We sell toys online, and we want a radio-controlled stunt car for ages six and up. It has four mecanum wheels, so it drives, slides sideways and spins on the spot. It should look like a little open race car in colour-shifting metallic, with a helmeted driver, a rear wing, lights, sound, and a nozzle in the tail that puffs mist from about 9 ml of water. The handset comes from our 2.4 GHz supplier. Plan on 100,000 a year, at a factory cost of about $9.

It goes out by parcel, and returns eat our margin. Keep it within 250 x 180 x 115 mm and under 550 g. It has to survive a fall from a 0.85 m table, a hand leaning on the bonnet with 150 N, a 50 N sideways knock on the driver's head and 30 N on a wing tip. Kids will push it by hand, overfill it and spill on it, and that water mustn't reach the electronics. Our repair desk wants to change a wheel or a motor with just a screwdriver.

I want 1 m/s on a smooth floor, 10 mm of clearance for rug edges, and 0.4 hours of play at about 6 W. We already pack a USB charging lead for 3.7 V packs with a keyed two-pole socket (14 x 9 x 7 mm), so charging happens outside the car. Toy rules say the battery is reached only with a tool, and the fastener must stay with the car. The maker is a toy moulding shop with a hand assembly line. Their toolroom allows one side slide per mould at most, and line workers can't adjust or measure anything.

---

**What the brief comes down to**

Four mecanum wheels need four separately controlled motors, so everything in a corner is bought or moulded four times, and everything in a roller many more. The $9 is won or lost there.

- Energy: 6 W x 0.4 h = 2.4 Wh at 3.7 V.
- Wheel load: 150 N on the bonnet, 30 mm ahead of the middle of a 124 mm wheelbase, puts 150 x 92/124/2 = 56 N on each front wheel. With the car's own weight that is 57 N.
- Traction: a 490 g car with a friction of 0.6 skids a 70 mm wheel at no more than 4.8 N x 0.6/4 x 35 mm = 25 mN m.

**Choices that set the layout**

| Question | Taken | Weighed against it | Why that loses |
|---|---|---|---|
| Reduction | three spur stages, 38:1 | one worm stage | a single-start worm locks when a child pushes the car, and its teeth take the push |
| Roller bearings | journals moulded on the roller | a steel pin through each roller | 32 more pieces to thread per car, 3.2 million a year |
| Axle bearings | plain greased seats | ball bearings | eight bought bearings per car, against the $9 |
| Cell | 14500, 800 mAh, 2.96 Wh | 10440, about 350 mAh | 1.3 Wh, half of what is needed |
| Water tank | in the tail, behind the gears | amidships | it would stand over the board and need a hose to the nozzle |

A black tub carries the drive, the cell and the board, and the shell closes on it at axle height, 35 mm. All shafts lie in that plane, so motors, gears and axles are laid in from above. Two motors lie crosswise at each end, with the battery bay between the gear cases and the board on the bay's roof. The floor is at 14 mm.

**Wheels that slide sideways**

Eight rollers stand at 45° on a 55 mm circle. Each is 15 mm across in the middle and 12 at the ends. The soft sleeve is stretched on a stiff core, whose 4.4 mm journals run in 4.7 mm seats. The seats open along the axle, so the hub plates leave a plain mould without slides, and closing the plates traps the rollers. Diagonal wheels share a hand.

**Drive, corner by corner**

A 130-size brushed motor turns 8:28, 10:32 and 10:34 teeth of module 0.5. At 13,000 rpm the wheel makes 341 rpm, or 1.25 m/s unloaded. With 73% efficiency, 2.9 mN m at stall becomes 81 mN m at the wheel, against the 25 that skids it. The rated 0.7 mN m gives 19 mN m for steady driving.

The 4 mm half-axle runs in two seats 23 mm apart. A roller can touch the floor about 8 mm outboard of the wheel's middle, 33 mm from the middle of the outer seat. Bending is 57 x 33/6.28 = 300 MPa, and 790 if one wheel takes the whole 150 N, so the axle is hardened steel of roughly 900 MPa. That load pushes the cap of the outer seat upward. Two screws flank each cap, and a rib of the shell stands on it, leading the hand's load straight to the axle.

**Keeping water in the tail**

The tank stands 55 mm from the board. Its filler neck rises 0.5 mm above the deck and is sealed to the shell by an O-ring, so spills there run off outside. A dam 6.8 mm high and two floor slots keep a leak in the tail and let it out. A spring presses a wick against the mist disc, and the nozzle clamps the disc's seal.

**Pieces, materials and processes**

| Pieces | Material and process | What it asks of the shape |
|---|---|---|
| Tub, gear covers, battery door, wing, nozzle, driver halves | ABS, moulded | walls mostly 1.1 to 1.3 mm, draft |
| Shell, windscreen, seat, headset | ABS, moulded and metallised | bare faces for glue; a non-conducting coat that passes 2.4 GHz |
| Arms | PVC, moulded | collars trapped between the driver's halves |
| Hub plates | translucent ABS, moulded | seats open along the axle |
| Roller cores; sleeves | PP; TPE, moulded | ribs in the core; grooves that draw along the sleeve |
| Pinions, second gears, wheel adapters | acetal, moulded | thinned webs in the second gears |
| First and output gears | PA6, moulded | nylon runs against acetal in every mesh |
| Half-axles | 23MnB4 wire, cut, knurled, hardened, plated | plain 4 mm rod |
| Tank and lid | ABS, moulded, welded by ultrasound | a melting ridge on the lid |
| Filler plug; disc seal | TPE, moulded; silicone, pressed | soft undercuts that strip |
| Wick spring; board | stainless wire, coiled; FR4 | |

Only the tank and the driver's front half need a slide, one each. All four corners share one gear set, and one gear cover serves both ends.

**Bought parts and wiring**

Motors, cell, switch, speaker, LEDs, mist disc, wick, gear pins, O-ring and screws are bought. Each motor's current is chopped at 1.25 A. With speaker, mist and lamps the car takes 5.8 A at most, and the cell's protection allows 8 A. The 6 A switch has only 3% in hand; a stronger one or a heat test is due. Motor leads follow the side walls, clear of the gears, to keyed sockets. The battery socket hangs on a loose loop, so it comes out of the bay for unplugging.

**Building and repairing it**

1. Stretch the sleeves on the cores. Lay an inner plate in a nest that holds the rollers at their angle, then close the wheel with four screws.
2. Press on pinions, output gears and adapters; each bore's floor sets the depth. Lay in the motors, axles and gear shafts, and screw down the covers.
3. Fit switch, speaker, lamps, board and leads, then the finished mist unit.
4. Dress the shell, close it with six screws, and fit the wheels, cell and door.

A wheel comes off with one central screw. For a motor, the filler plug is pulled by hand, then six shell screws and six cover screws come out, and any thin leads over the cover are moved aside; the motor lifts out with its pinion, and its lead unplugs.

**Check against the brief**

- Size: 224 x 159 x 101 mm, within 250 x 180 x 115. Met.
- Mass: estimated at 425 g dry; a sum over the pieces comes nearer 490 g. Met either way, against 550.
- Speed: 1.25 m/s unloaded leaves a fifth in hand. At the rated torque it would be 0.95, but that pushes with 2.2 N, nearly half the car's weight and far more than a smooth floor should take. To be tested loaded.
- Clearance: 13 mm under the switch lever, 14 under the floor, against 10. Met.
- Play time: 2.96/6 = 0.49 h, against 0.4. Met with a fresh cell.
- Water: 8 to 9 ml by the tank's sizes, against about 9. To be tested.
- Bonnet, 150 N: the axles hold on paper at 300 MPa, and at 790 only if the 900 is yield strength, which their drawing must ask for; shell, axle seats, wheel adapters, hubs and rollers are to be tested.
- Helmet, 50 N: 50 x 31.4/10.3 = about 150 N on the one screw in the driver's foot. To be tested.
- Wing tip, 30 N: 30 x 21.6/23.5 = 28 MPa beside the leg, against about 40 for ABS. The wing holds on paper; the small screws in its legs are to be tested.
- Fall from 0.85 m: to be tested, above all the battery door under the cell.
- Pushing by hand: the spur gears can be driven backwards; a hard shove is to be tested.
- Handset: the board has a 2.4 GHz receiver; pairing and reach are to be tested.
- Sliding, spinning, lights, sound and mist: the parts are all in; to be tested.
- Spills: to be tested, with the seat's grip. Slots right through the cockpit floor would leave two small holes close to the board, and a spilt drink could reach it. So the ribs under the seat are only 0.5 mm deep and stand in closed pockets of 0.6 mm, which leave 1.3 - 0.6 = 0.7 mm of floor under them. The driver's screw hole, right above the board, has no seal yet and needs one.
- Charging: the cell unplugs outside the bay and takes the packed lead. Met.
- Battery access: one captive screw, whose 2.3 mm thread can't slip through the door's 2 mm lip. Met.
- Repair with a screwdriver: met, if spare motors come with pinion and lead fitted.
- One slide per mould, nothing to adjust: met.
- Volume: every moulded piece suits 100,000 cars a year, but 3.2 million rollers are put together by hand; mould cavities and line time are to be worked out.
- $9: not costed; pieces and labour are to be priced before tooling. Moulded journals, plain bearings, shared gears and control without encoders serve it.

Two more points stay open. The rollers cover about 32° of every 45°, so the wheel sinks 0.5 mm between them. The hub's lobes then clear a hard floor by only about 0.4 mm and will brush a rug, so the lobes must be slimmer or the rollers stand further out. And without suspension, one wheel can lift on an uneven floor and spoil a sideways slide; that takes a pivoting axle, or the buyer's word that flat floors are enough.

design.py (build123d, millimetres) builds the pieces and their assembly, and ends with product, the parts list, where each made piece names the folder of its shop programs. Its other words: bodies: what moves as one, the first standing still; joins: how the copies of a body hold; joints: a tree, each at 0 in the pose drawn; holds_by: the pair that keeps a setting, or hand, or load; couples: gears, screws, belts and cables; rolls: how it runs on the floor; cables: drawn only; order: each copy with the way it comes from, and how far; show: about six seconds of the product at work; along: threaded on before the wire is fixed; yearly: how many are made in a year; spec: the ratings, loads, sizes and flows of such a product; turn: leaves its place by turning; drives: what moves each axis; tools: tool points with their payload. Part 1 of 3:

FILE: design.py
"""Radio-controlled stunt car with four mecanum wheels, a driver figure, lights, sound and a mist nozzle."""

import math
from functools import cache

from build123d import *


# ---- Whole car: x to its right, y forward, z up
WHEELBASE, TRACK, WHEEL_D = 124, 128, 70
AXLE_Y = WHEELBASE / 2
SEAM = WHEEL_D / 2  # tub and shell meet at the height of all shafts
FLOOR = 14  # ground clearance
WALL, TUB_WALL = 1.3, 1.2
DRAFT, RIB_DRAFT = 1.5, 0.6  # degrees
# name: side, end, degrees by which the top roller stands back
CORNERS = {"front left": (-1, 1, 16), "front right": (1, 1, 13), "rear left": (-1, -1, 16), "rear right": (1, -1, -17)}

# ---- Tapping screws and their bosses
SCREW_D, PILOT_D, CLEAR_D, WELL_D, BOSS_D = 2.3, 1.8, 2.6, 5.2, 5
SMALL_SCREW_D, SMALL_PILOT_D, SMALL_CLEAR_D = 1.7, 1.3, 2
SPIGOT = 1.2  # depth to which a boss enters its tower

# ---- Rollers
ROLLERS, ROLLER_ANGLE = 8, 45
ROLLER_D, ROLLER_END_D, ROLLER_L = 15, 12, 24.4
ROLLER_CIRCLE = (WHEEL_D - ROLLER_D) / 2
GROOVES, GROOVE_W, GROOVE_FLOOR_R, BAND_W = 10, 2.2, 6.3, 1.6
CORE_D, CORE_L, COLLAR_D, COLLAR_TIP_D = 10, 26.7, 10.7, 9.1
CORE_BELLY_D, CORE_WEBS, CORE_DISC = 11.4, (1.1, 1.6, 1.1), 0.95  # the core is a barrel, stoutest where it is bent most
SLEEVE_GRIP, SLEEVE_LEAD, CORE_COLLAR = 0.3, 0.4, 1.8  # in its place the sleeve is stretched 3%
JOURNAL_D, JOURNAL_END = 4.4, 17.2

# ---- Hub plates: z along the axle from the middle of the wheel
THRUST, SEAT_PLAY, SEAT_LEAD = 13.6, 0.3, 0.4  # thrust face, along the roller from its middle
LOBE_D, LOBE_TIP_D, LOBE_END = 8.8, 7, 18.6  # each lobe is filled out under its slant so that it draws
HUB_WALL, SKIRT_T = 1.1, 1.3
RING_R, RING_W, RING_Z = 19.4, 2.1, 15.5
DRUM_R, DISH_R, DISH_Z, SPOKE_Z = 19, 15.6, 11.5, 13.2
# underside of the skirt beside one roller: (radial, tangential, z); z left off lies in the thrust face
SKIRT_RING = [(17.2, 0, 12.7), (17, 6), (16.4, 7)]
SKIRT_RIM = [(27.3, 0, 11.3), (27, 5.3), (27.5, 14.7)]
SKIRT_BEYOND = [(48, 0, 11.3), (48, 5.3), (46, 17)]
SPOKES = 6
PETAL = [(5.2, -1.3), (12, -3.7), (14.2, -1.8), (14.2, 1.8), (12, 3.7), (5.2, 1.3)]
WEDGE = [(6.6, 0), (13.8, -2.2), (13.8, 2.2)]
HUB_BOSS_D, HUB_WELL_D, HUB_BOSS_Z, HUB_SCREW_Z = 9.4, 6.2, 14, 4
POSTS, POST_R, POST_D, POST_Z = 4, 13.4, 4.4, 2
POST_SCREW_D, POST_PILOT_D, POST_WELL_D, POST_SEAT = 2, 1.6, 4.2, 1.1
HEX_AF, HEX_L, HEX_END = 7, 8, 1.2  # 7 mm wheel hexagon

# ---- Drive: x from the middle of the car
MODULE, PRESSURE_ANGLE, SHIFT, BACKLASH = 0.5, 20, 0.3, 0.1
STAGES = [(8, 28), (10, 32), (10, 34)]  # teeth of pinion and wheel
CENTRES = [MODULE * (a + b) / 2 for a, b in STAGES]
MOTOR_Y, FIRST_Y, SECOND_Y = (AXLE_Y - sum(CENTRES[k:]) for k in range(3))
RATIO = math.prod(b / a for a, b in STAGES)
MOTOR_D, MOTOR_FLATS, MOTOR_L, MOTOR_CAP, MOTOR_X = 20.1, 15.1, 25, 5, 12.5  # 130 can
MOTOR_BOSS_D, MOTOR_BOSS_H, MOTOR_SHAFT_D, MOTOR_SHAFT_L, MOTOR_TAB, MOTOR_TAB_Y = 6.1, 1.6, 2, 9.4, 3, 6.6  # 130 can
CENTRE_WALL, END_PLAY = 1.4, 0.25  # every gear floats this much each way, and passing wheels stand 1 or more apart
HUB_X = CENTRE_WALL / 2 + END_PLAY
PINION_X = (1.6, 5.6, 7.4)  # teeth, hub, end
FIRST_X = (HUB_X, 2, 4.5, 8.15)  # hub, wheel, pinion, end
SECOND_X = (HUB_X, 5.5, 8, 13.15)  # hub, wheel, pinion, end
OUTPUT_X = (HUB_X, 9.2, 12.2, 14.15)  # nose, wheel, hub, end
PIN_D, FIRST_PIN_L, SECOND_PIN_L, GEAR_HUB_D, OUTPUT_HUB_D, OUTPUT_NOSE_D = 2, 22, 32, 4.4, 7, 3.6
GEAR_WEB, GEAR_RIM = 1.4, 1.8  # the rim counts from the pitch circle
GATE_GROOVE_W, GATE_GROOVE_DEPTH = 1.4, 0.5  # sinks the gate's mark under a compound gear's thrust face
AXLE_D, AXLE_X, AXLE_L, AXLE_LEAD, KNURLS = 4, 10, 47, 0.3, [(0.5, 3.8), (38.5, 46.5)]
ADAPTER_D, ADAPTER_X, ADAPTER_PILOT = 8, 48, 6.5
LEAD_IN = 0.25  # chamfer of the gears' bores and hubs and of the shafts' seats
RUNNING, BEARING = 0.2, 0.1  # play on the diameter: in general, and where it sets a mesh
PRESS = 0.025  # share of the diameter; every pressed shaft is knurled besides
# gear case, half in the tub and half in the cover
CASE_Y, MOTOR_WALL_Y, CASE_END_Y, CASE_X, PAD_X, GEAR_CASE_X, CASE_H = 20, 42.9, 72.8, 31.2, 17.4, 15.6, 10.5
CASE_WALL, PIN_PAD_W, CENTRE_WALL_Y = 1.2, 4.4, 37.5
MOTOR_VENT, MOTOR_STOP = (15, 27.5, 24, 39), (MOTOR_X + MOTOR_L + 0.2, 2.4, 1)  # vent: x and y from and to; stop: its face, length and thickness
AXLE_SEAT_X, AXLE_SEAT_W, AXLE_CAP_H, PEDESTAL_END = (35.5, 42.3), 7, 5.4, 43  # the outer seat lies against the side wall
HOLD_DOWN_T = 1.3  # ribs of the shell that stand on the outer axle seats
CAP_SCREW_X, CAP_SCREW_Y, LUG_AT, LUG_D = 38, 6.2, (21.4, 47.2), 7.2  # two screws flank each outer seat; a lug sits on a spigot of the tub
COVER_WALL, COVER_PAD_H = 1.1, 3.2
COVER_SCREWS = [LUG_AT, (CAP_SCREW_X, AXLE_Y - CAP_SCREW_Y), (CAP_SCREW_X, AXLE_Y + CAP_SCREW_Y)]

# ---- Outlines at the seam, which tub and shell share: right half, from the tail forward
TAIL_PLAN = [(38, -97), (43.5, -95), (44.5, -88), (44.5, -26)]
BULGE_PLAN = [(0, -104), (34, -97.3), (34, -88)]
MID_PLAN = [(30, -56), (43, -40), (47.5, -29), (50.5, -3), (52, 13), (36, 31.5)]
FRONT_PLAN = [(44, 8), (44, 72), (37, 96), (18, 106)]
ARCH_PLAN = [(36, -92.5), (43, -92.5), (47, -88.5), (47, -37), (43, -33), (36, -33)]
BUMP_PLAN = [(44, -29), (55, -21.5), (55, -8.5), (46, -0.5)]
BUTTRESS_PLAN = [(40, 11), (50.6, 15.8), (49.5, 21), (40, 30)]
POD = [(SEAM, [(26.3, -108.3), (44, -105), (43, -88), (26.3, -88)]), (44.5, [(26.8, -107.9), (38.8, -105.6), (37.8, -88.5), (26.8, -88.5)])]
POD_COLLAR = [(SEAM, [(24, -102.6), (45.2, -98.8), (45.2, -93.5), (24, -91)]), (46.3, [(24.5, -102.2), (38.8, -99.6), (38.8, -94), (24.5, -91.5)])]

# ---- Tub
BULGE_FLOOR, ARCH_FLOOR, BUMP_FLOOR = 21, 19.5, 19
TAIL_RISE = [(-86, FLOOR), (-98, 18.4)]  # (y, z) of the underside
SHELL_SCREWS = [(31, 82, 37, 45.5), (40, 10, 44.5, 53.3), (34.5, -85, 49.5, 58.5)]  # x, y, foot of the boss, end of its hole
BAY_X, BAY_TOP, LEDGE, DOOR_PLAY = 29, 31, 1.3, 0.25
BAY_Y, DOOR_NECK, DOOR_BAR_H, DOOR_BAR_W = CASE_Y, 12, 2.5, 2  # the neck is as thick as the bars across the door's ends
DOOR_RIBS_Y, DOOR_RIB = (2.5, 15.5), (1, 3)  # two flank the battery socket; thickness and height
DOOR_LIP = (2, 0.4)  # bore and thickness of the lip that keeps the screw in the door
DOOR_SCREW_L, DOOR_SCREW_NECK = 12, (1.6, 7)  # diameter and length of the plain neck under its head
DOOR_CHAMBER, DOOR_HOLE = (2.9, 5.6), 15.5  # room in the boss where the undone thread turns freely; end of the pilot
DRAINS, DRAIN, DAM_H = (19, -76), (10, 3), 8  # a dam keeps stray water in the tail, where two slots let it out
DOOR_X, DOOR_Y = (size + LEDGE - DOOR_PLAY for size in (BAY_X, BAY_Y))
DOOR_EAR_X, DOOR_EAR_D, DOOR_EAR_H, DOOR_TABS_Y, DOOR_TAB = -35.5, 7.8, 3.7, 10, (2.2, 7, 1.3)
CELL_D, CELL_L, CELL_Y, CELL_Z, CRADLE_X = 14.5, 52, -9, 22.7, 14  # protected 14500 cell
CONNECTOR_AT, CONNECTOR = (3, 9), (14, 9, 7)  # battery socket, loose on its lead between two ribs of the door
LEAD_SLOT_X, LEAD_SLOT, LEAD_GRIP_X = 24, (8.5, 10.5), 16.5  # the socket passes this slot in the roof, two pegs grip its lead
SWITCH_AT, SWITCH_Z, SWITCH_BODY, SWITCH_EARS = (41, -7), 21, (6.9, 12.7, 8), 19
SWITCH_LEVER, SWITCH_TRAVEL, SWITCH_PLATE, SWITCH_PINS = (3, 4, 8), 4, 0.5, 4.7
SPEAKER_Y, SPEAKER_Z, SPEAKER_D, SPEAKER_H, SPEAKER_RIM, SPEAKER_PADS = 88.6, 16.5, 28, 5, 2, (-9, 3.1)  # pads: x, height
GRILLE, GRILLE_PITCH, GRILLE_W = [14, 20, 22, 20, 14], 4, 2
LAMP_Y, LAMP_D, LAMP_LEGS, LAMP_X = 49, 3, 2.5, {1: 42.5, -1: 45.5}  # 3 mm LED, flange against the wall
BOARD, BOARD_CORNER, BOARD_Z, BOARD_POST = (56, 38, 1), 1, 36.5, (15, 12)
SOCKET, SOCKET_PITCH = (7.6, 5.9, 4.8), 7  # JST PH, side entry
PLUG_PINCH = 0.04
SOCKETS = {"front left motor": (-1, 2), "speaker": (-1, 1), "left lamps": (-1, 0), "mist": (-1, -1), "rear left motor": (-1, -2),
           "front right motor": (1, 2), "right lamps": (1, 1), "rear right motor": (1, -2)}  # edge and place
POWER_SOCKET, POWER_PLUG, POWER_PITCH = (9.9, 9.65, 4.4), (7.4, 6.85), 3  # Micro-Fit 3.0, side entry
POWER_SLOT, POWER_PEG, AERIAL_PAD = -0.5, (4.6, 3), (9, -11.4)  # peg: behind the mouth, its hole

# wires and the lanes that they follow
POWER_WIRE, MOTOR_WIRE, THIN_WIRE, BEND = 1.3, 1, 0.8, 3.2  # diameters; bend radius in diameters
MOTOR_LANE, LAMP_LANE, LONG_LANE, MIST_LANE, CELL_LANE, SLACK_LANE = 41, 34.4, -33.2, -16, 22, 47  # x
OVER_CASE, OVER_BOARD, UNDER_BOARD, UNDER_ROOF, AERIAL_RUN = SEAM + CASE_H + 1.2, 44.5, BOARD_Z - 2.1, BAY_TOP - 1.7, 23

# ---- Shell. Flowing bodies: plan, and sections (y, [(x, z) from the middle outward])
TAIL_ROWS = [(-99, [(38, 54), (46, 43.5)]), (-80, [(37, 60), (46, 47)]), (-46, [(35, 61.5), (46, 50)]), (-24, [(30, 56), (46, 44)])]
MID_ROWS = [(-58, [(30, 64), (33, 61.5), (38, 58), (53, 40)]),
            (-45, [(31, 63), (33.5, 60.5), (37.5, 57.5), (53, 39.5)]),
            (-28, [(32, 60), (34, 57.8), (37.5, 56), (54, 38.5)]),
            (-12, [(33.5, 57.6), (35.5, 55.8), (39, 54.5), (55, 38)]),
            (1, [(35, 58), (37, 56.3), (41.5, 55.3), (56, 38)]),
            (16, [(36, 59), (38, 57.3), (43, 56.2), (57, 38.5)]),
            (33, [(36, 58.6), (38.5, 57.3), (44, 56.5), (58, 39)])]
FRONT_ROWS = [(6, [(30, 56), (41, 54), (47, 47.5)]), (34, [(30, 55.6), (41, 53.6), (47, 47.2)]), (60, [(30, 54), (41, 52), (47, 45.6)]),
              (82, [(28, 49), (39, 47), (46, 40.5)]), (108, [(24, 40), (35, 38.5), (44, 33)])]
HOOD_PLAN = [(31, 12.5), (36, 22), (36, 70), (27, 103), (10, 105.3)]
HOOD_ROWS = [(10, [(0, 69), (17, 67.3), (28, 64.3), (33.5, 59.5)]),
             (36, [(0, 68.5), (16, 66.3), (27, 62.8), (32.5, 58)]),
             (54, [(0, 65.3), (15, 63), (25, 59.8), (30.5, 56)]),
             (70, [(0, 60), (14, 58.3), (23, 56), (28, 53)]),
             (87, [(0, 52.3), (12, 51.4), (20, 49.8), (25, 48)]),
             (107, [(0, 43), (10, 42.6), (17, 41.8), (22, 40.6)])]
ENGINE_PLAN = [(0, -102.2), (23, -99.6), (26, -60), (24, -41.5)]
ENGINE_ROWS = [(-103, [(12, 54.5), (17, 50)]), (-98.5, [(13, 60.5), (18, 54)]), (-80, [(14, 68), (20.5, 59)]), (-49.5, [(15.6, 75.8), (23.5, 62)]),
               (-40, [(17, 65), (23.5, 58)])]
COCKPIT_PLAN, COCKPIT_FLOOR = [(19.3, -39.7), (20, -31), (27.5, -26), (29, -12), (30.5, 7), (24, 16)], 49
# Blocks on the right side: levels (z, outline), fall of the top (across, along)
VENT = [(44, [(22, -83), (43.6, -83), (43.6, -46.5), (22, -46.5)]), (58.5, [(22.5, -82.3), (43, -82.3), (43, -47.3), (22.5, -47.3)]),
        (63.3, [(23, -81.5), (41.8, -81.3), (41.8, -48.6), (23, -48)]), (66.3, [(24, -79.8), (39.6, -79.8), (39.6, -50.3), (24, -49.2)])]
VENT_TILT = (-0.09, 0.115)
LOUVRES, LOUVRE, LOUVRE_PITCH, LOUVRE_AT = 7, (11, 3.1, 0.5), 3.8, (31.8, -64.8)
LOUVRE_FRAME = (12.6, 27.4, 0.25)
WING_POST = [(48, [(12.2, -99.4), (20.6, -99.4), (20.6, -72), (12.2, -72)]), (66.3, [(13, -98.3), (20, -98.3), (20, -80), (13, -80)])]
POST_PANEL = [(50.5, [(13.4, -101), (19.5, -100.8), (19.5, -98.3), (13.4, -98.3)]),
              (64, [(14.3, -99.8), (18.7, -99.7), (18.7, -97.9), (14.3, -97.9)])]
POD_ROOT = [(44, [(25, -100.2), (39.8, -98.2), (39.8, -96), (25, -96)]), (48.8, [(25.6, -99.8), (37.2, -98.1), (37.2, -96.3), (25.6, -96.3)])]
BUMP = [(SEAM, BUMP_PLAN), (36, [(44.1, -28.8), (54.9, -21.4), (54.9, -8.6), (46.1, -0.7)]),
        (39.2, [(44.3, -25.8), (53.3, -20.4), (53.3, -9.7), (46.3, -3.5)])]
BUMP_CAP = [(38.5, [(48.2, -23), (52.4, -20), (52.4, -10), (49.3, -6.6)]), (42, [(48.4, -21.6), (51.2, -19.3), (51.2, -10.7), (49.5, -8)])]
BUTTRESS = [(SEAM, BUTTRESS_PLAN), (41.5, [(40.2, 11.3), (50.3, 16), (49.2, 20.8), (40.2, 29.4)]),
            (46, [(40.4, 13), (47.4, 16.5), (46.4, 20), (40.4, 26.5)])]
HEADLAMP = [(42, [(27, 60), (42.4, 61), (38.5, 85), (24, 89)]), (54.6, [(29, 64.5), (39.5, 65), (36.5, 80), (27, 83)])]
HEADLAMP_TILT = (-0.15, -0.14)
SCOOP = [(58, [(7.5, 42), (17.5, 43), (16.5, 56), (8.5, 59)]), (67.3, [(9.5, 45), (15, 45.5), (14.5, 53), (10, 55)])]
SCOOP_TILT = (-0.22, -0.2)
# Cheeks: side profile (y, z) from its foot, x from and to, bevel
NOSE_FOOT = 16.5
NOSE = [([(98.5, NOSE_FOOT), (115.5, NOSE_FOOT), (115.3, 23.3), (99, 33)], -52, 52, 0.5),
        ([(98.2, NOSE_FOOT), (113.5, NOSE_FOOT), (109.5, 38), (99, 41.5)], -40.5, 40.5, 0.8),
        ([(97.9, NOSE_FOOT), (112, NOSE_FOOT), (107, 43), (98.8, 46.5)], -26, 26, 0.8)]
ARCH = ([(-92.5, SEAM), (-33, SEAM), (-34, 46), (-45, 54.5), (-62, 56.5), (-79, 54.5), (-92, 49)], 30, 47, 4)
TAIL_LAMP = ([(-95.3, 50), (-76, 50), (-77, 63), (-87, 61.5), (-94.6, 56.8)], 31.3, 38, 1.2)
TAIL_LENS = ([(-94.6, 54), (-88, 58), (-88.6, 61.3), (-94.2, 57.8)], 32.7, 36.6, 0.4)
FIN = ([(-96.3, 53.8), (-75, 59.5), (-79, 65.7), (-88, 65.7), (-96, 59)], 26.2, 29.9, 0.6)
ENGINE_RIB, ENGINE_RIBS, ENGINE_RIB_PITCH, ENGINE_RIB_W = [(-49, 74.3), (-42.5, 66.9), (-42.6, 70), (-47.3, 75.6), (-48.8, 75.9)], 5, 5, 2
LEDGE_Z = 51.5
SEAT_KNOB = [((28, -38), 14, 65.3), ((27.5, -39.5), 9.6, 68.3)]  # centre, diameter, top
TAIL_KNOB = [((23.6, -97.4), 5.6, 52.8), ((23.6, -97.4), 4.1, 56)]
HOOD_KNOB = ((14.6, 38.6), 3.4, 68.2)
RECESS_PLAN, RECESS_Z = [(9.6, -90), (10.6, -66)], 67.6
FILLER_Y, FILLER_BOSS_D, FILLER_Z, NECK_D, NECK_BORE = -80, 14.4, 68, 9.8, 7
NECK_TOP, NECK_RIBS = FILLER_Z + 0.5, 6  # the neck stands proud, so that spilt water runs off and a nail gets under the plug
O_RING, O_RING_Z, GLAND_D, GLAND_Z = (9.5, 1.5), 64.7, 12.1, 63.8  # O-ring 9.5 x 1.5 between neck and shell, squeezed 23%
LINE_W, LINE_DEPTH, PANEL_H = 0.7, 0.4, 0.7
ENGINE_LINE = [(23, -58.2), (12.5, -58.2), (8.2, -54.4)]
SIDE_LINE = [(45.9, 15.8), (45.6, 3.6), (41.3, 0.6), (38.3, -13), (36.2, -30)]
SILL_LINE = [(39.3, 24.4), (37, 16.5), (36.6, 6.7), (35.8, -4.4), (35.2, -14), (34.3, -30)]
POD_SEAM, POD_BAND = [(42.2, -0.8), (49.4, -1.2)], [(40.6, 22), (46.5, 17), (50, 12.6), (53, 15), (42, 27)]
HOOD_LINE = [(28.5, 59.5), (25.2, 62), (22.4, 55), (27, 42), (31, 29.4), (32.8, 20.8)]
SIDE_PANEL = [(43.6, -17.5), (46.3, -18.5), (44.6, -34), (40, -38)]
HOOD_PANEL = [(0, 67), (17.5, 59), (25.5, 41), (30.3, 19.5), (27.5, 19), (22, 36), (12, 43.5), (0, 45)]
HOOD_SPINE = [(3, 42), (5, 62)]
FENDER_PANEL = [(33.5, 42), (40, 44), (40, 58), (33, 57)]
DASH, DASH_Z, DIAL_D, DIAL_RIM_D = [(17, 10.5), (22, 21)], 56, 11, 14.5
DASH_PANEL = [(55.5, [(9.4, 13.6), (17.6, 13.6), (19.4, 17), (9.4, 17)]), (59.3, [(10.2, 15.3), (17.6, 15.3), (18.6, 16.9), (10.2, 16.9)])]
WING_AT = (16.5, -93)
WING_POCKET, WING_HOLE = 0.3, 5.6  # depths
DRIVER_PAD, DRIVER_PAD_T = [(28.2, -25), (29.7, -12), (30.5, -1)], 2.4  # the cockpit's floor is thicker under the driver

# ---- Windscreen, seat and wing
SCREEN_PLAN = [(0, 40.5), (9, 38.6), (16.5, 32), (22, 21), (24.6, 12.5), (21.5, 6.5), (12, 12.5), (5, 15.3)]
SCREEN_ROWS = [(4, [(0, 78), (12, 75), (21, 69.2), (28, 64.4)]), (16, [(0, 75), (12, 72.8), (21, 69), (28, 64.9)]),
               (28, [(0, 72.3), (12, 70.4), (21, 67.3), (28, 64)]), (43, [(0, 68.9), (12, 67.5), (21, 65), (28, 62.3)])]
PANES = [[(-7, 18.5), (7, 18.5), (13, 29.5), (7, 35.5), (-7, 35.5), (-13, 29.5)], [(9.2, 17), (14.2, 14.2), (18.2, 23), (14.8, 28.3)],
         [(15.8, 13), (20.8, 9.6), (22.4, 13), (19.4, 21)]]
SCREEN_PEG, SCREEN_PEG_D = (13, 24), 2.8
SEAT_OUTLINE = [(18.6, COCKPIT_FLOOR), (18.6, 70), (16, 75), (10.6, 77.3), (9.2, 83), (5, 84.8)]
SEAT_BACK_Y, SEAT_EDGE, SEAT_RIM = -39.2, [(-23.5, 55), (-35.9, 84.8)], 2.3
SEAT_BEAD, SEAT_DISH = 2.7, 0.5  # the back is sunk within a bead
SEAT_RIBS, SEAT_RIB_PITCH, SEAT_KEEL = 7, 4, (11, 2, 0.5)  # keel: x, width, depth; its pocket leaves the cockpit's floor closed
WING_PLAN = [(5, -103), (12, -103), (17.5, -101), (25.5, -100.5), (28, -104.6), (39.6, -102.8),
             (40, -85), (33.5, -81), (25.5, -87.8), (17.5, -85.6), (11, -85.2), (6, -88.8)]
WING_ROWS = [(0, 72.7, 75.2), (11, 73.3, 75.2), (17.5, 72.9, 75.2), (25.5, 71.5, 73.3), (29, 72.7, 74.3), (41, 73.7, 73.3)]  # x, top at the two stations
WING_STATIONS, WING_T = (-85, -102), 2.5
WING_SPAR, WING_SPAR_H = [(24, -98), (31, -96), (31, -91.6), (24, -89.6)], 1.2
WING_FIN = [(71, [(6.9, -106.5), (11.3, -106.5), (14.5, -88.6), (5, -90)]), (78.7, [(7.6, -106.1), (10.6, -106.1), (11, -89), (8, -90.3)])]
WING_FACET = [(40, -85, 72.6), (36, -82.5, 73.3), (40, -96, 73.5)]  # bevel on the front corner of each tip
WING_FIN_TILT, WING_LEG = (0, -0.31), (3.8, 8.5, 5.5)  # leg: thickness, length at the top and at the foot

# ---- Driver: origin in the middle of the helmet
DRIVER_AT = (0, -14.5, 80.4)
DRIVER_BASE = COCKPIT_FLOOR - DRIVER_AT[2]
FOOT_X, FOOT_HOLE, FORK_Y, FORK_H = 2.5, 5.6, (1, 9), 1.8  # foot block, and the fork that keeps it from turning
HELMET_D, HEAD_D = 39.2, 37.4
BROW = [(19.3, 6), (18, 11), (14.5, 16.4), (9.3, 19.7), (0, 21.4)]  # (radius, y) of the helmet's fuller front
HELMET_EDGE = [(-22, -9.4), (2.5, -10.2), (5, -7.5), (6, 1.5), (10.5, 5.5), (24, 9.5)]  # (y, z)
TORSO, LAP = (10.3, 8.7), (8.8, 14, 7.4)  # half widths; half width, reach, height
HELMET_WELL_D, HELMET_BOSS_D, HELMET_JOINT_Y, HELMET_SEAT, TORSO_PEG_Z, DRIVER_SCREW_Y = 4.8, 4.8, 7, 1.2, -19.5, 4.2
EAR_Z, SHOULDER_Z, HELMET_SCREW_Z, PEG_D = -0.3, -20, 3, 3
BAND_T, BAND_WIDE = 1.1, 4.6
EAR = [(0, 4.3), (1.6, 4.1), (2.8, 3.4), (3, 2.7), (4, 2.6), (4.3, 2), (5.3, 1.7), (5.6, 0.8), (5.6, 0)]  # (radius, height)
ARM_X, ARM_T = 13.2, 5.6
PILLAR_X, PILLAR_Z, KEEL_Z, WEB_T = 6.6, -13, -16, 1.4
ARM_PEG = ARM_X - PILLAR_X + RUNNING
ARM_COLLAR_D, ARM_COLLAR_T, ARM_COLLAR_LEAD = 5.6, 1.4, 0.3  # the closed halves trap the collar behind their pillars
ARM_ROWS = [(-3, 0, 0.5), (-2.3, 0, 2), (0, 0, 3.1), (4, -0.7, 3.2), (8.5, -1.2, 3.1), (12.5, -0.4, 3.1), (15.5, 0.6, 3.6), (18, 1, 2.5),
            (19, 1.1, 0.6)]  # y, z, half height

# ---- Mist unit: depths along y
NOZZLE_FRONT, NOZZLE_THROAT, NOZZLE_BACK = -107.6, -102.5, -101
NOZZLE_RING_D, NOZZLE_MOUTH_D, NOZZLE_THROAT_D, NOZZLE_BORE, FLUTES = 21.4, 18, 12.4, 9.6, 24
NOZZLE_FLANGE = [(5.6, -13.6), (6.2, -11.3), (10.4, -7.4), (12.8, -6.6), (13.8, -4.2), (19, -3.9), (22.2, -2), (22.2, 2), (19, 3.9),
                 (13.8, 4.2), (12.8, 6.6), (10.4, 7.4), (8.6, 9.6), (8.8, 12.2), (3.6, 14.6), (2.4, 12.5)]
EAR_X, EAR_D, EAR_FRONT, EAR_WELL_D, EAR_BOSS_D, EAR_BACK = 18.5, 6.8, -105, 3.6, 5.8, -100.3
DISC_D, DISC_T, DISC_TAG_ANGLE = 16, 0.6, 135  # 16 mm mist disc
SEAL_D, SEAL_BORE, SEAL_MOUTH, SEAL_T = 19.8, 7.4, 11, 1.3  # SEAL_T to each side of the disc's middle
BEAD_R, BEAD_H, SEAL_SQUEEZE = 6.4, 0.6, 0.33  # only the bead is squeezed, by a fifth of the rubber over the disc
CUP_D, CUP_BORE, CUP_MOUTH = 23, 20.2, -101.8
CUP_FLOOR = NOZZLE_BACK + 2 * (SEAL_T + BEAD_H - SEAL_SQUEEZE)
DISC_Y = (NOZZLE_BACK + CUP_FLOOR) / 2
TANK_X, TANK_FRONT, TANK_FLOOR, TANK_TOP, TANK_BACK_T = 11.8, -74, 29.8, 52, 2.8
TANK_FEET, TANK_FOOT_Z = (6, -81), 21.5
TONGUE, WELD_RIDGE = 1.2, (0.5, 0.4)  # the lid's tongue; width and height of its energy director
WICK_D, WICK_L, SPRING_D, SPRING_WIRE, SPRING_FREE = 6, 13, 5.6, 0.4, 12.5
SPRING_SEAT_Y = TANK_FRONT - WALL - 0.4
SPRING_L = SPRING_SEAT_Y - (DISC_Y + DISC_T / 2 + WICK_L)
PLUG_D, PLUG_T, PLUG_GRIP_T = 16, 1.8, 3
PLUG_STEM, PLUG_HOLLOW, PLUG_RINGS, PLUG_RING_H = 6.5, 4.8, (2.2, 4.4), 0.15
VENT_D, VENT_Y = 0.6, 1.85  # lets air in as the water goes, and is too fine to leak
PLUG_GRIP = [(6.8, 1), (6.4, 5), (4.4, 6.9), (2.2, 6.6), (0.8, 5.2)]  # (x, z)

ON_BASE = (Align.CENTER, Align.CENTER, Align.MIN)
HANGING = (Align.CENTER, Align.CENTER, Align.MAX)


# ---------------------------------------------------------------- Shapes that many pieces use
def slope(degrees):
    return math.tan(math.radians(degrees))


def both_sides(half):
    """The whole of a symmetric outline. A point on the middle line stands once."""
    return [(-x, y) for x, y in reversed(half) if x] + list(half)


def rectangle(x0, x1, y0, y1):
    return [(x0, y0), (x1, y0), (x1, y1), (x0, y1)]


def inset(points, by):
    """A polygon with its sides moved inward: by one distance, or by one for each side."""
    sides = list(zip(points, points[1:] + points[:1]))
    turn = math.copysign(1, sum(a[0] * b[1] - b[0] * a[1] for a, b in sides))
    normals = [(turn * (a[1] - b[1]) / math.dist(a, b), turn * (b[0] - a[0]) / math.dist(a, b)) for a, b in sides]
    by = by if isinstance(by, list) else [by] * len(points)
    moved = []
    for k, (x, y) in enumerate(points):
        (ax, ay), (bx, by_), a, b = normals[k - 1], normals[k], by[k - 1], by[k]
        det = ax * by_ - ay * bx
        moved.append((x + (a * by_ - b * ay) / det, y + (ax * b - bx * a) / det) if abs(det) > 1e-6 else (x + a * ax, y + a * ay))
    return moved


def contour(points, blend=0.0, smooth=()):
    """A closed wire through points in space. It curves through those listed in smooth; the other corners are blended."""
    points = [Vector(p) for p in points]
    corners = [k for k in range(len(points)) if k not in smooth]
    runs = [(points + points)[a:b + 1] for a, b in zip(corners, corners[1:] + [corners[0] + len(points)])]
    sides = [Edge.make_line(*run) if len(run) == 2 else Edge.make_spline(run) for run in runs]
    if not blend:
        return Wire(sides)
    sides = [side.trim(cut := min(blend / side.length, 0.4), 1 - cut) for side in sides]
    bends = [Edge.make_bezier(a @ 1, run[-1], b @ 0) for a, b, run in zip(sides, sides[1:] + sides[:1], runs)]
    return Wire([edge for pair in zip(sides, bends) for edge in pair])


def prism(plan, z0, z1, draft=DRAFT, blend=0.0, wall=0.0, past=0.0):
    """The plan at z0, drawn up or down to z1 and narrowing by the draft. wall moves its sides in, past starts it before z0."""
    bowed = [k for k, (x, _) in enumerate(plan) if x == 0]
    ends = [(z0 - math.copysign(past, z1 - z0), wall - past * slope(draft)), (z1, wall + abs(z1 - z0) * slope(draft))]
    return Solid.make_loft([contour([(x, y, z) for x, y in inset(plan, by)], blend, bowed) for z, by in ends], ruled=True)


def peg(x, y, d, z0, z1, draft=RIB_DRAFT):
    """A round boss or core pin, d across at z0, narrowing toward z1."""
    plane = Plane((x, y, z0), x_dir=(1, 0, 0), z_dir=(0, 0, z1 - z0))
    length = abs(z1 - z0)
    return Solid.make_cone(d / 2, d / 2 - length * slope(draft), length, plane) if draft else Solid.make_cylinder(d / 2, length, plane)


def rod(d, start, end):
    way = Vector(end) - Vector(start)
    return Solid.make_cylinder(d / 2, way.length, Plane(start, z_dir=way))


def brick(x0, x1, y0, y1, z0, z1):
    return Solid.make_box(x1 - x0, y1 - y0, z1 - z0, Plane((x0, y0, z0)))


def slab(profile, x0, x1, blend=0.0):
    """A side profile (y, z) drawn across the car."""
    return Solid.extrude(Face(contour([(x0, y, z) for y, z in profile], blend)), (x1 - x0, 0, 0))


def pair(*shapes):
    """Shapes of the right side, and their mirror images."""
    return [*shapes, *(shape.mirror(Plane.YZ) for shape in shapes)]


def forward(shape):
    """Turns a shape drawn along z to lie along y."""
    return shape.rotate(Axis.X, -90)


def lifted(shape, dz):
    return shape.moved(Location((0, 0, dz)))


def flowing(rows, wall=0.0, ruled=False, blend=0.9, foot=25):
    """A symmetric body lofted along y. A section that starts on the middle line is crowned. With wall: the room under it."""
    sections = []
    for k, (y, half) in enumerate(rows):
        near = [other for other in rows[max(k - 1, 0):k + 2] if other[0] != y]
        steep = max(math.hypot(1, (other[1][0][1] - half[0][1]) / (other[0] - y)) for other in near)
        points = both_sides([*half, (half[-1][0] + (half[-1][1] - foot) * slope(DRAFT), foot)])
        points = [(x, y, z - wall * (steep - 1)) for x, z in inset(points, wall)]
        sections.append(contour(points, blend, range(2, len(points) - 2) if half[0][0] == 0 else ()))
    return Solid.make_loft(sections, ruled)


def block(levels, edge=0.0, tilt=(0, 0), wall=0.0, blend=1.4):
    """A drafted block through levels (z, outline), its top edge rounded. Above the base the levels fall by tilt from their first corner."""
    rings = []
    for k, (z, plan) in enumerate(levels):
        fall = tilt if k else (0, 0)
        drop = wall if k else wall / 2
        rings.append(contour([(x, y, z - drop + fall[0] * (x - plan[0][0]) + fall[1] * (y - plan[0][1])) for x, y in inset(plan, wall)], blend))
    solid = Solid.make_loft(rings, ruled=True)
    top = solid.faces().sort_by_distance(Face(rings[-1]).center())[0]
    return solid.fillet(edge, top.edges()) if edge and not wall else solid


def cheek(profile, x0, x1, bevel, wall=0.0):
    """A side profile between two drafted, bevelled flanks. Its first side is its foot, which a room runs past."""
    foot, rings = profile[0][1], []
    for x, way, by in ((x0 + wall, 1, bevel), (x0 + wall + bevel, 1, 0), (x1 - wall - bevel, -1, 0), (x1 - wall, -1, bevel)):
        points = inset(profile, [-wall / 2] + [wall + by] * (len(profile) - 1))
        rings.append(contour([(x + way * (z - foot) * slope(DRAFT), y, z) for y, z in points]))
    return Solid.make_loft(rings, ruled=True)


def knob(centre, d, top, foot, wall=0.0):
    solid = peg(*centre, d - 2 * wall + 2 * (top - foot) * slope(DRAFT), foot - wall, top - wall, DRAFT)
    return solid if wall else solid.fillet(d / 12, solid.edges().group_by(Axis.Z)[-1])


def stroke(line, width):
    """The outline of a strip along an open polyline."""
    normals = [Vector(a[1] - b[1], b[0] - a[0]).normalized() for a, b in zip(line, line[1:])]
    mitres = [(a + b) / (1 + a.dot(b)) * width / 2 for a, b in zip(normals[:1] + normals, normals + normals[-1:])]
    return [(x + m.X, y + m.Y) for (x, y), m in zip(line, mitres)] + [(x - m.X, y - m.Y) for (x, y), m in zip(line, mitres)][::-1]


def stamp(plan, blend=0.0):
    """An upright cutter that marks a panel or a line on a top surface."""
    return Solid.extrude(Face(contour([(x, y, SEAM) for x, y in plan], blend)), (0, 0, 60))


def panel(plan, body, above, below):
    """The layer of a body's top surface within a plan, from below to above it."""
    return (stamp(plan) & lifted(body, above)) - lifted(body, below)


def spaced(count, pitch):
    return [(k - (count - 1) / 2) * pitch for k in range(count)]


def tower(x, y, foot, seat, well=WELL_D, boss=BOSS_D, clear=CLEAR_D, wall=TUB_WALL):
    """A screw well that rises from foot and locates a boss standing on seat: the tower, and its three bores."""
    head = seat - wall
    outer = peg(x, y, well + 2 * wall + 2 * (head - foot) * slope(RIB_DRAFT), foot + wall / 2, seat + SPIGOT)
    bores = [peg(x, y, well + 2 * (head - foot + 1) * slope(RIB_DRAFT), foot - 1, head), peg(x, y, clear, head - 1, seat + 1, 0),
             peg(x, y, boss + RUNNING, seat, seat + 2 * SPIGOT, -8)]
    return outer, bores


# ---------------------------------------------------------------- Shell and what it carries
def trimmed(plan, rows, wall, ruled=False):
    """A flowing body within its plan."""
    return flowing(rows, wall, ruled) & prism(both_sides(plan), SEAM, 82, blend=1.2, wall=wall, past=wall / 2)


def cockpit(wall=0.0):
    return prism(both_sides(COCKPIT_PLAN), COCKPIT_FLOOR, 85, -DRAFT, 2.5, -wall, wall)


def recess(wall=0.0):
    return prism(both_sides(RECESS_PLAN), RECESS_Z, 85, -6, 1, -wall, wall)


def tub_nose_room():
    return prism(both_sides(FRONT_PLAN), SEAM, NOSE_FOOT - 2, -RIB_DRAFT, 1.2, -0.3)


@cache
def shell_body(wall=0.0):
    """The shell as a solid; with wall, the room that far inside it."""
    with BuildPart() as body:
        add([trimmed(TAIL_PLAN, TAIL_ROWS, wall, ruled=True), trimmed(MID_PLAN, MID_ROWS, wall), trimmed(FRONT_PLAN, FRONT_ROWS, wall),
             trimmed(HOOD_PLAN, HOOD_ROWS, wall),
             trimmed(ENGINE_PLAN, ENGINE_ROWS, wall, ruled=True),
             prism(both_sides(BULGE_PLAN), SEAM, LEDGE_Z - wall, blend=0.6, wall=wall, past=wall / 2)])
        add([cockpit(wall), recess(wall)], mode=Mode.SUBTRACT)
        tail = [cheek(*ARCH, wall), block(VENT, 0.6, VENT_TILT, wall), block(WING_POST, 0.8, wall=wall), cheek(*TAIL_LAMP, wall),
                block(POD, 1.2, wall=wall, blend=2), block(POD_COLLAR, 0.7, wall=wall)]
        flank = [block(BUMP, 0.5, wall=wall), block(BUTTRESS, 0.5, wall=wall), *(knob(*size, 55 - k, wall) for k, size in enumerate(SEAT_KNOB))]
        bonnet = [block(HEADLAMP, 0.6, HEADLAMP_TILT, wall), block(SCOOP, 0.6, SCOOP_TILT, wall)]
        add([*pair(*tail, *flank, *bonnet), *(cheek(*tier, wall) for tier in NOSE),
             peg(0, FILLER_Y, FILLER_BOSS_D - 2 * wall, 62 - wall, FILLER_Z - wall, DRAFT)])
    return body.part


def rim_notches(grow=0.0):
    """Openings that tub and shell share at the seam: axles, lamps, nozzle and its ears."""
    cuts = [rod(AXLE_D + 1 + grow, (AXLE_SEAT_X[1], end * AXLE_Y, SEAM), (49, end * AXLE_Y, SEAM)) for end in (1, -1)]
    cuts += [rod(LAMP_D + RUNNING + grow, (LAMP_X[end] - 1, end * LAMP_Y, SEAM), (49, end * LAMP_Y, SEAM)) for end in (1, -1)]
    cuts += [rod(EAR_BOSS_D + 0.5 + grow, (EAR_X, -106, SEAM), (EAR_X, -99, SEAM))]
    return pair(*cuts) + [rod(CUP_D + 0.6 + grow, (0, -106, SEAM), (0, -99, SEAM))]


def shell_pilots():
    return pair(*(peg(x, y, PILOT_D + 0.1, foot - 0.5, end) for x, y, foot, end in SHELL_SCREWS))


def dashboard(wall=0.0):
    """The shelf before the driver, with its dial and two instrument panels; with wall, the room under the shelf."""
    shelf = prism(both_sides(DASH), COCKPIT_FLOOR - 0.5 - 2 * wall, DASH_Z - wall, blend=0.6, wall=wall)
    dial = [Solid.make_loft([Wire.make_circle(d / 2, Plane((0, DASH[0][1] + y, DASH_Z - 1), x_dir=(0, 0, -1), z_dir=(0, 1, 0)))
                             for d, y in ((size - 1, front), (size, back))], ruled=True) for size, front, back in ((DIAL_D, 4, 6.4), (DIAL_RIM_D, 4.8, 6.5))]
    return [shelf] if wall else [shelf, *dial, *pair(block(DASH_PANEL, blend=0.4))]


@cache
def shell_room():
    """The room under the shell, less the screw bosses, the driver's pad, the O-ring's gland and the ribs that lead a load straight to the axles."""
    bosses = [peg(x, y, BOSS_D, foot, end + 6, -RIB_DRAFT) for x, y, foot, end in SHELL_SCREWS]
    pad = prism(both_sides(DRIVER_PAD), COCKPIT_FLOOR - WALL / 2, COCKPIT_FLOOR - DRIVER_PAD_T, 20)
    pad -= peg(0, DRIVER_AT[1] + DRIVER_SCREW_Y, WELL_D, COCKPIT_FLOOR - WALL + 0.2, COCKPIT_FLOOR - 4, -DRAFT)
    ribs = [prism(rectangle(AXLE_SEAT_X[0], 50, y - HOLD_DOWN_T / 2, y + HOLD_DOWN_T / 2), SEAM + AXLE_CAP_H, 70, -RIB_DRAFT) for y in (AXLE_Y, -AXLE_Y)]
    gland = peg(0, FILLER_Y, FILLER_BOSS_D - 0.2, GLAND_Z, FILLER_Z, -RIB_DRAFT)
    bore = [peg(0, FILLER_Y, GLAND_D, GLAND_Z - 1, FILLER_Z - WALL + 0.1, 0), peg(0, FILLER_Y, GLAND_D + 1, GLAND_Z - 0.3, GLAND_Z + 0.8, 30)]
    return shell_body(WALL).fuse(*dashboard(WALL)).cut(*pair(*bosses, *ribs), pad, gland).fuse(*bore)


def wing_foot():
    (x, y), (thick, _, long) = WING_AT, WING_LEG
    return rectangle(x - thick / 2, x + thick / 2, y - long / 2, y + long / 2)


def shell_holes():
    """For the filler neck, the screws of driver and wing and the windscreen's pegs; and the closed pockets for the seat's keels."""
    keel_x, keel_w, keel_h = SEAT_KEEL
    deck, floor = WING_POST[1][0], COCKPIT_FLOOR
    return [peg(0, FILLER_Y, NECK_D + 0.4, FILLER_Z - 4, FILLER_Z + 1, 0), peg(0, DRIVER_AT[1] + DRIVER_SCREW_Y, CLEAR_D, floor - 3, floor + 1, 0),
            *pair(peg(*WING_AT, SMALL_CLEAR_D, deck - 3, deck + 1, 0), peg(*SCREEN_PEG, SCREEN_PEG_D + RUNNING, 62, 72, 0),
                  brick(keel_x - (keel_w + RUNNING) / 2, keel_x + (keel_w + RUNNING) / 2, SEAT_BACK_Y + 1.4, SEAT_EDGE[0][0] + 1.2,
                        floor - keel_h - RUNNING / 2, floor + 1))]

@cache
def shell_outside():
    """The shell with all its details, before it is hollowed."""
    mid, front, hood, engine = flowing(MID_ROWS), flowing(FRONT_ROWS), flowing(HOOD_ROWS), flowing(ENGINE_ROWS, ruled=True)
    vent_z, vent_corner = VENT[-1][0], VENT[-1][1][0]
    vent_top = Plane((*LOUVRE_AT, vent_z + sum(t * (a - b) for t, a, b in zip(VENT_TILT, LOUVRE_AT, vent_corner))), x_dir=(1, 0, VENT_TILT[0]),
                     z_dir=(-VENT_TILT[0], -VENT_TILT[1], 1))
    louvres = [vent_top * prism(rectangle(-LOUVRE[0] / 2, LOUVRE[0] / 2, y - LOUVRE[1] / 2, y + LOUVRE[1] / 2), -LOUVRE[2], 1, -10)
               for y in spaced(LOUVRES, LOUVRE_PITCH)]
    wide, long, deep = LOUVRE_FRAME
    louvres = (vent_top * prism(rectangle(-wide / 2, wide / 2, -long / 2, long / 2), -deep, 0.8, -10, 0.6)).fuse(*louvres)
    with BuildPart() as shell:
        add(shell_body())
        # fins, knobs, ribs, raised panels and the dashboard with its dial
        fittings = pair(cheek(*FIN), cheek(*TAIL_LENS), block(POST_PANEL, blend=0.4), block(POD_ROOT, 0.4, blend=0.7), block(BUMP_CAP, 0.4, blend=0.8),
                        *(knob(*size, LEDGE_Z - 0.5 - k / 10) for k, size in enumerate(TAIL_KNOB)),
                        knob(*HOOD_KNOB, HOOD_KNOB[2] - 2.6))
        ribs = [cheek(ENGINE_RIB, x - ENGINE_RIB_W / 2, x + ENGINE_RIB_W / 2, 0.3) for x in spaced(ENGINE_RIBS, ENGINE_RIB_PITCH)]
        panels = [panel(both_sides(HOOD_PANEL[:-1]) + HOOD_PANEL[-1:], hood, PANEL_H, -0.3), panel(both_sides(HOOD_SPINE), hood, 2 * PANEL_H, -0.5),
                  *pair(panel(FENDER_PANEL, front, PANEL_H, -0.3), panel(SIDE_PANEL, mid, PANEL_H, -0.3))]
        fork = prism(rectangle(FOOT_X + RUNNING, FOOT_X + RUNNING + 1, *(DRIVER_AT[1] + y for y in FORK_Y)), COCKPIT_FLOOR - 0.3,
                     COCKPIT_FLOOR + FORK_H)
        add([*fittings, *ribs, *panels, *dashboard(), *pair(fork)])
        add(pair(prism(inset(wing_foot(), -RUNNING / 2), WING_POST[1][0] - WING_POCKET, WING_POST[1][0] + 1, -5, 0.8)), mode=Mode.SUBTRACT)
        # panel lines, the sunk band along each pod's front edge, and framed louvres with a mock screw head
        lines = [panel(stroke(both_sides(ENGINE_LINE[::-1]), LINE_W), engine, 0.3, -LINE_DEPTH),
                 *pair(*(panel(stroke(line, LINE_W), mid, 0.3, -LINE_DEPTH) for line in (SIDE_LINE, SILL_LINE, POD_SEAM)),
                       panel(stroke(HOOD_LINE, LINE_W), hood, 0.3, -LINE_DEPTH), panel(POD_BAND, mid, 0.3, -LINE_DEPTH))]
        add([*lines, *pair(louvres - vent_top * peg(0, LOUVRE_PITCH * 1.5, 3, -1, 2, 3))], mode=Mode.SUBTRACT)
    return shell.part


def make_shell():
    with BuildPart() as shell:
        add(shell_outside())
        add(shell_room(), mode=Mode.SUBTRACT)
        add([tub_nose_room(), *shell_pilots(), *rim_notches(), *shell_holes()], mode=Mode.SUBTRACT)
    return shell.part


def make_windscreen():
    dome, outline = flowing(SCREEN_ROWS), both_sides(SCREEN_PLAN)
    middle = len(outline) // 2
    with BuildPart() as screen:
        add(Solid.extrude(Face(contour([(x, y, SEAM) for x, y in outline], 0.8,
                                       [0, 1, *range(middle - 3, middle + 4), len(outline) - 2, len(outline) - 1])), (0, 0, 60)))
        add(dome, mode=Mode.INTERSECT)
        add([pane - lifted(dome, -0.4) for pane in (stamp(PANES[0], 1), *pair(*(stamp(plan, 0.8) for plan in PANES[1:])))], mode=Mode.SUBTRACT)
        add(lifted(dome, -1.8), mode=Mode.SUBTRACT)
        add(pair(peg(*SCREEN_PEG, SCREEN_PEG_D + 1.4, 64, 75, -DRAFT) & lifted(dome, -1)))
        add(lifted(flowing(HOOD_ROWS), 0.05), mode=Mode.SUBTRACT)
        add(pair(peg(*SCREEN_PEG, SCREEN_PEG_D, 63.5, 68.5, 0)))
    return screen.part


def seat_body(wall, back):
    """The seat's bucket along y, widening toward the front."""
    front = SEAT_EDGE[0][0] + 2
    outline = both_sides(SEAT_OUTLINE)
    return Solid.make_loft([contour([(x, y, z) for x, z in inset(outline, wall + (front - 2 - y) * slope(RIB_DRAFT))], 2.4 - wall / 2)
                            for y in (back, front)], ruled=True)


def before_seat(shift=0.0):
    """All that lies before the seat's slanted front edge."""
    (y0, z0), (y1, z1) = SEAT_EDGE
    lean = (y1 - y0) / (z1 - z0)
    return slab([(y0 + shift, z0), (y0 + shift, 0), (30, 0), (30, z1 + 30), (y1 + shift + 4 * lean, z1 + 30), (y1 + shift + 4 * lean, z1 + 4)],
                -60, 60)


def make_seat():
    keel_x, keel_w, keel_h = SEAT_KEEL
    with BuildPart() as seat:
        add(seat_body(0, SEAT_BACK_Y))
        fillet(seat.faces().sort_by(Axis.Y)[0].edges(), 1.5)
        keel = rectangle(keel_x - keel_w / 2, keel_x + keel_w / 2, -COCKPIT_FLOOR - 1, keel_h - COCKPIT_FLOOR)
        add(pair(forward(prism(keel, SEAT_EDGE[0][0] + 2, SEAT_BACK_Y + 1.6, RIB_DRAFT))))
        add(before_seat(), mode=Mode.SUBTRACT)
        add(seat_body(SEAT_RIM, SEAT_BACK_Y + SEAT_DISH + 1.5), mode=Mode.SUBTRACT)
        field = [(x, -z) for x, z in inset(both_sides(SEAT_OUTLINE), SEAT_BEAD)]
        add(forward(prism(field, SEAT_BACK_Y + SEAT_DISH, SEAT_BACK_Y - 0.1, -30, 1.2)), mode=Mode.SUBTRACT)
        with Locations((0, SEAT_BACK_Y + SEAT_DISH, 62.5)):
            with Locations(*[(x, 0, 0) for x in spaced(SEAT_RIBS, SEAT_RIB_PITCH)]):
                Box(1, 1, 20, mode=Mode.SUBTRACT)  # flutes in the back
    return seat.part


def under_wing(dz, reach=0.0):
    """The solid under the wing's top surface, raised by dz."""
    (y0, y1), rings = WING_STATIONS, []
    rows = [(-x, a, b) for x, a, b in reversed(WING_ROWS) if x] + WING_ROWS
    for x, a, b in [(-60, *rows[0][1:])] * bool(reach) + rows + [(60, *rows[-1][1:])] * bool(reach):
        top = [(x, y, a + dz + (b - a) * (y - y0) / (y1 - y0)) for y in (y0 + 10 + reach, y1 - 8 - reach)]
        rings.append(contour([*top, (x, top[1][1], 50 + dz), (x, top[0][1], 50 + dz)]))
    return Solid.make_loft(rings, ruled=True)


def make_wing():
    (x, y), (thick, top, _), seat = WING_AT, WING_LEG, WING_POST[1][0] - WING_POCKET
    with BuildPart() as wing:
        add(stamp(both_sides(WING_PLAN), 0.8) & under_wing(0))
        add(pair(block(WING_FIN, tilt=WING_FIN_TILT, blend=0.7)))
        corner, a, b = map(Vector, WING_FACET)
        facet = Face(contour([corner + (a - corner) * u + (b - corner) * v for u, v in ((-0.5, -0.5), (2, -0.5), (-0.5, 2))]))
        add([under_wing(-WING_T, 5), *pair(Solid.extrude(facet, (0, 0, 4)))], mode=Mode.SUBTRACT)
        leg = block([(seat, wing_foot()), (seat + 8, rectangle(x - thick / 2 - 0.2, x + thick / 2 + 0.2, y - top / 2, y + top / 2))], blend=0.8)
        add(pair(leg & under_wing(-WING_T / 2)))
        add((stamp(both_sides(WING_SPAR), 0.8) & under_wing(-WING_T / 4)) - under_wing(-WING_T - WING_SPAR_H, 5))
        add(pair(peg(x, y, SMALL_PILOT_D, seat - 1, seat + WING_HOLE, 0)), mode=Mode.SUBTRACT)
    return wing.part


# ---------------------------------------------------------------- Driver
def oval(x, y, z, a, b, plane=Plane.XY):
    return Wire.make_ellipse(a, b, Plane((x, y, z), x_dir=plane.x_dir, z_dir=plane.z_dir))


def skull(d):
    """Round behind and fuller in front, revolved about y, the way that the driver's halves draw."""
    r, size = d / 2, d / HELMET_D
    front = Edge.make_spline([(0, 0, -r), *((0, y * size, -across * size) for across, y in BROW)], tangents=[(0, 1, 0), (0, 0, 1)])
    back = Edge.make_three_point_arc((0, -r, 0), (0, -r * math.sqrt(0.5), -r * math.sqrt(0.5)), (0, 0, -r))
    return Solid.revolve(Face(Wire([back, front, Edge.make_line(front @ 1, back @ 0)])), 360, Axis.Y)


@cache
def driver_body(wall=0.0):
    """Head, helmet, torso and lap as one solid; with wall, the room inside."""
    base, (half, reach, high) = DRIVER_BASE, LAP
    with BuildPart() as body:
        add(skull(HEAD_D - 2 * wall))
        if not wall:
            edge = contour([(0, y, z) for y, z in [*HELMET_EDGE, (24, 25), (-22, 25)]], 1.8)
            helmet = skull(HELMET_D) & Solid.extrude(Face(edge.moved(Location((-25, 0, 0)))), (50, 0, 0))
            rim = (helmet.faces().filter_by(GeomType.PLANE) + helmet.faces().filter_by(GeomType.EXTRUSION)).edges().filter_by(GeomType.LINE, reverse=True)
            add(helmet.solid().chamfer(1.2, None, rim))
        add(Solid.make_loft([oval(0, 0, z, TORSO[0] - wall - by, TORSO[1] - wall - by) for z, by in ((base - 1, 0), (SHOULDER_Z, 0.1), (-14, 1.5))]))
        lap = [[(x, y, z) for x, z in inset(rectangle(-half, half, base - 3, base + high), wall + by)]
               for y, by in ((2, 0), (reach - 2 - wall / 2, 0.5), (reach - wall, 2 - wall / 2))]
        add(Solid.make_loft([contour(points, 2.4 - wall) for points in lap], ruled=True))
        add(slab([(0, base), (20, base + 20 * slope(RIB_DRAFT)), (20, base - 9), (-20, base - 9), (-20, base + 20 * slope(RIB_DRAFT))], -20,
                 20).moved(Location((0, 0, -wall))), mode=Mode.SUBTRACT)
    return body.part


def driver_peg_holes(grow=0.0):
    return pair(*(rod(PEG_D + 0.1 + grow, (5, 0, z), (25, 0, z)) for z in (EAR_Z, SHOULDER_Z)))


def make_driver_front():
    top = DRIVER_BASE + FOOT_HOLE + 1
    # (x, z) of the foot block, the keel and deck that tie it to chest and flanks, and the pillars that brace the neck and take the arms
    webs = [rectangle(-FOOT_X, FOOT_X, DRIVER_BASE + 0.25, top), rectangle(-WEB_T / 2, WEB_T / 2, top - 1, KEEL_Z),
            rectangle(-15, 15, top - 0.2 - WEB_T, top - 0.2),
            *(rectangle(side * PILLAR_X, side * 15, DRIVER_BASE + 0.25, PILLAR_Z) for side in (1, -1))]
    with BuildPart() as front:
        add(driver_body())
        add(driver_body(WALL), mode=Mode.SUBTRACT)
        inside = [peg(0, -HELMET_SCREW_Z, HELMET_BOSS_D, HELMET_JOINT_Y, 25, -RIB_DRAFT), peg(0, -TORSO_PEG_Z, 4.2, 0, 15, -RIB_DRAFT),
                  *(prism([(x, -z) for x, z in web], 0, 20, -RIB_DRAFT) for web in webs)]  # with screw boss and peg socket
        inside.append(prism(rectangle(-20, 20, -HELMET_SCREW_Z - 0.45, -HELMET_SCREW_Z + 0.45), HELMET_JOINT_Y + 3, 25, -RIB_DRAFT))  # rib of the boss
        add([forward(shape) & driver_body(WALL / 2) for shape in inside])
        split(bisect_by=Plane.XZ, keep=Keep.BOTTOM)
        add([*driver_peg_holes(), forward(peg(0, -HELMET_SCREW_Z, PILOT_D + 0.1, HELMET_JOINT_Y - 1, HEAD_D / 2 - 2)),
             forward(peg(0, -TORSO_PEG_Z, 2 + RUNNING, -1, 6, 0)),
             peg(0, DRIVER_SCREW_Y, PILOT_D, DRIVER_BASE - 1, DRIVER_BASE + FOOT_HOLE, 0)], mode=Mode.SUBTRACT)
    return front.part


def make_driver_back():
    outer, bores = tower(0, -HELMET_SCREW_Z, -HELMET_D / 2, HELMET_JOINT_Y, well=HELMET_WELL_D, boss=HELMET_BOSS_D, wall=HELMET_SEAT)
    with BuildPart() as back:
        add(driver_body())
        add(driver_body(WALL), mode=Mode.SUBTRACT)
        add(forward(peg(0, -TORSO_PEG_Z, 3.6, 0, -15, -RIB_DRAFT)) & driver_body(WALL / 2))
        pillar = prism(rectangle(PILLAR_X, 15, -SHOULDER_Z - ARM_COLLAR_D / 2, -SHOULDER_Z + ARM_COLLAR_D / 2), 0, -20, -RIB_DRAFT)
        add(pair(forward(pillar) & driver_body(WALL / 2)))  # the arms' collars bear on these
        split(bisect_by=Plane.XZ, keep=Keep.TOP)
        add(forward(outer) & driver_body(WALL / 2))
        add(forward(peg(0, -TORSO_PEG_Z, 2, -1, 3, 0)))
        add([*driver_peg_holes(), *map(forward, bores)], mode=Mode.SUBTRACT)
    return back.part


def make_headset():
    inner = HELMET_D / 2 + 0.1
    with BuildPart() as headset:
        with BuildSketch():
            with Locations((inner + BAND_T / 2, 0)):
                RectangleRounded(BAND_T, BAND_WIDE, 0.35)
        revolve(axis=Axis((0, 0, 0), (0, -1, 0)), revolution_arc=180)
        with BuildPart(mode=Mode.PRIVATE) as ear:
            with BuildSketch(Plane.XZ):
                Polygon(*[(inner + h, r) for r, h in [*EAR, (PEG_D / 2, -0.08), (PEG_D / 2, -3.5), (0, -3.5)]], align=None)
            revolve(axis=Axis.X)
        add(pair(lifted(ear.part, EAR_Z)))
    return headset.part


def make_arm(side=1):
    """Origin in the shoulder; the peg points to the torso and ends in a collar."""
    with BuildPart() as arm:
        add(rod(ARM_COLLAR_D, (-side * ARM_PEG, 0, 0), (-side * (ARM_PEG + ARM_COLLAR_T), 0, 0)))
        chamfer(arm.edges().filter_by(GeomType.CIRCLE).sort_by_distance((0, 0, 0))[-1], ARM_COLLAR_LEAD)
        add(Solid.make_loft([oval(0, y, z, min(0.85 * high, ARM_T / 2), high, Plane.XZ) for y, z, high in ARM_ROWS]))
        add(rod(PEG_D, (0, 0, 0), (-side * ARM_PEG, 0, 0)))
    return arm.part


def make_arm_right():
    return make_arm(1)


def make_arm_left():
    return make_arm(-1)


# ---------------------------------------------------------------- Wheels
def make_roller_sleeve():
    half, bore, belly = ROLLER_L / 2, (CORE_D - SLEEVE_GRIP) / 2, (CORE_BELLY_D - SLEEVE_GRIP) / 2
    with BuildPart() as sleeve:
        with BuildSketch(Plane.XZ):
            with BuildLine():
                ThreePointArc((ROLLER_END_D / 2, -half), (ROLLER_D / 2, 0), (ROLLER_END_D / 2, half))
                ThreePointArc((bore, SLEEVE_LEAD - half), (belly, 0), (bore, half - SLEEVE_LEAD))
                for way in (1, -1):
                    Polyline((ROLLER_END_D / 2, way * half), (bore + SLEEVE_LEAD, way * half), (bore, way * (half - SLEEVE_LEAD)))
            make_face()
        revolve(axis=Axis.Z)
        groove = rectangle(GROOVE_FLOOR_R, ROLLER_D, -GROOVE_W / 2, GROOVE_W / 2)
        with PolarLocations(0, GROOVES, 180 / GROOVES):
            add([prism(groove, way * BAND_W / 2, way * half, -RIB_DRAFT) for way in (1, -1)], mode=Mode.SUBTRACT)
    return sleeve.part
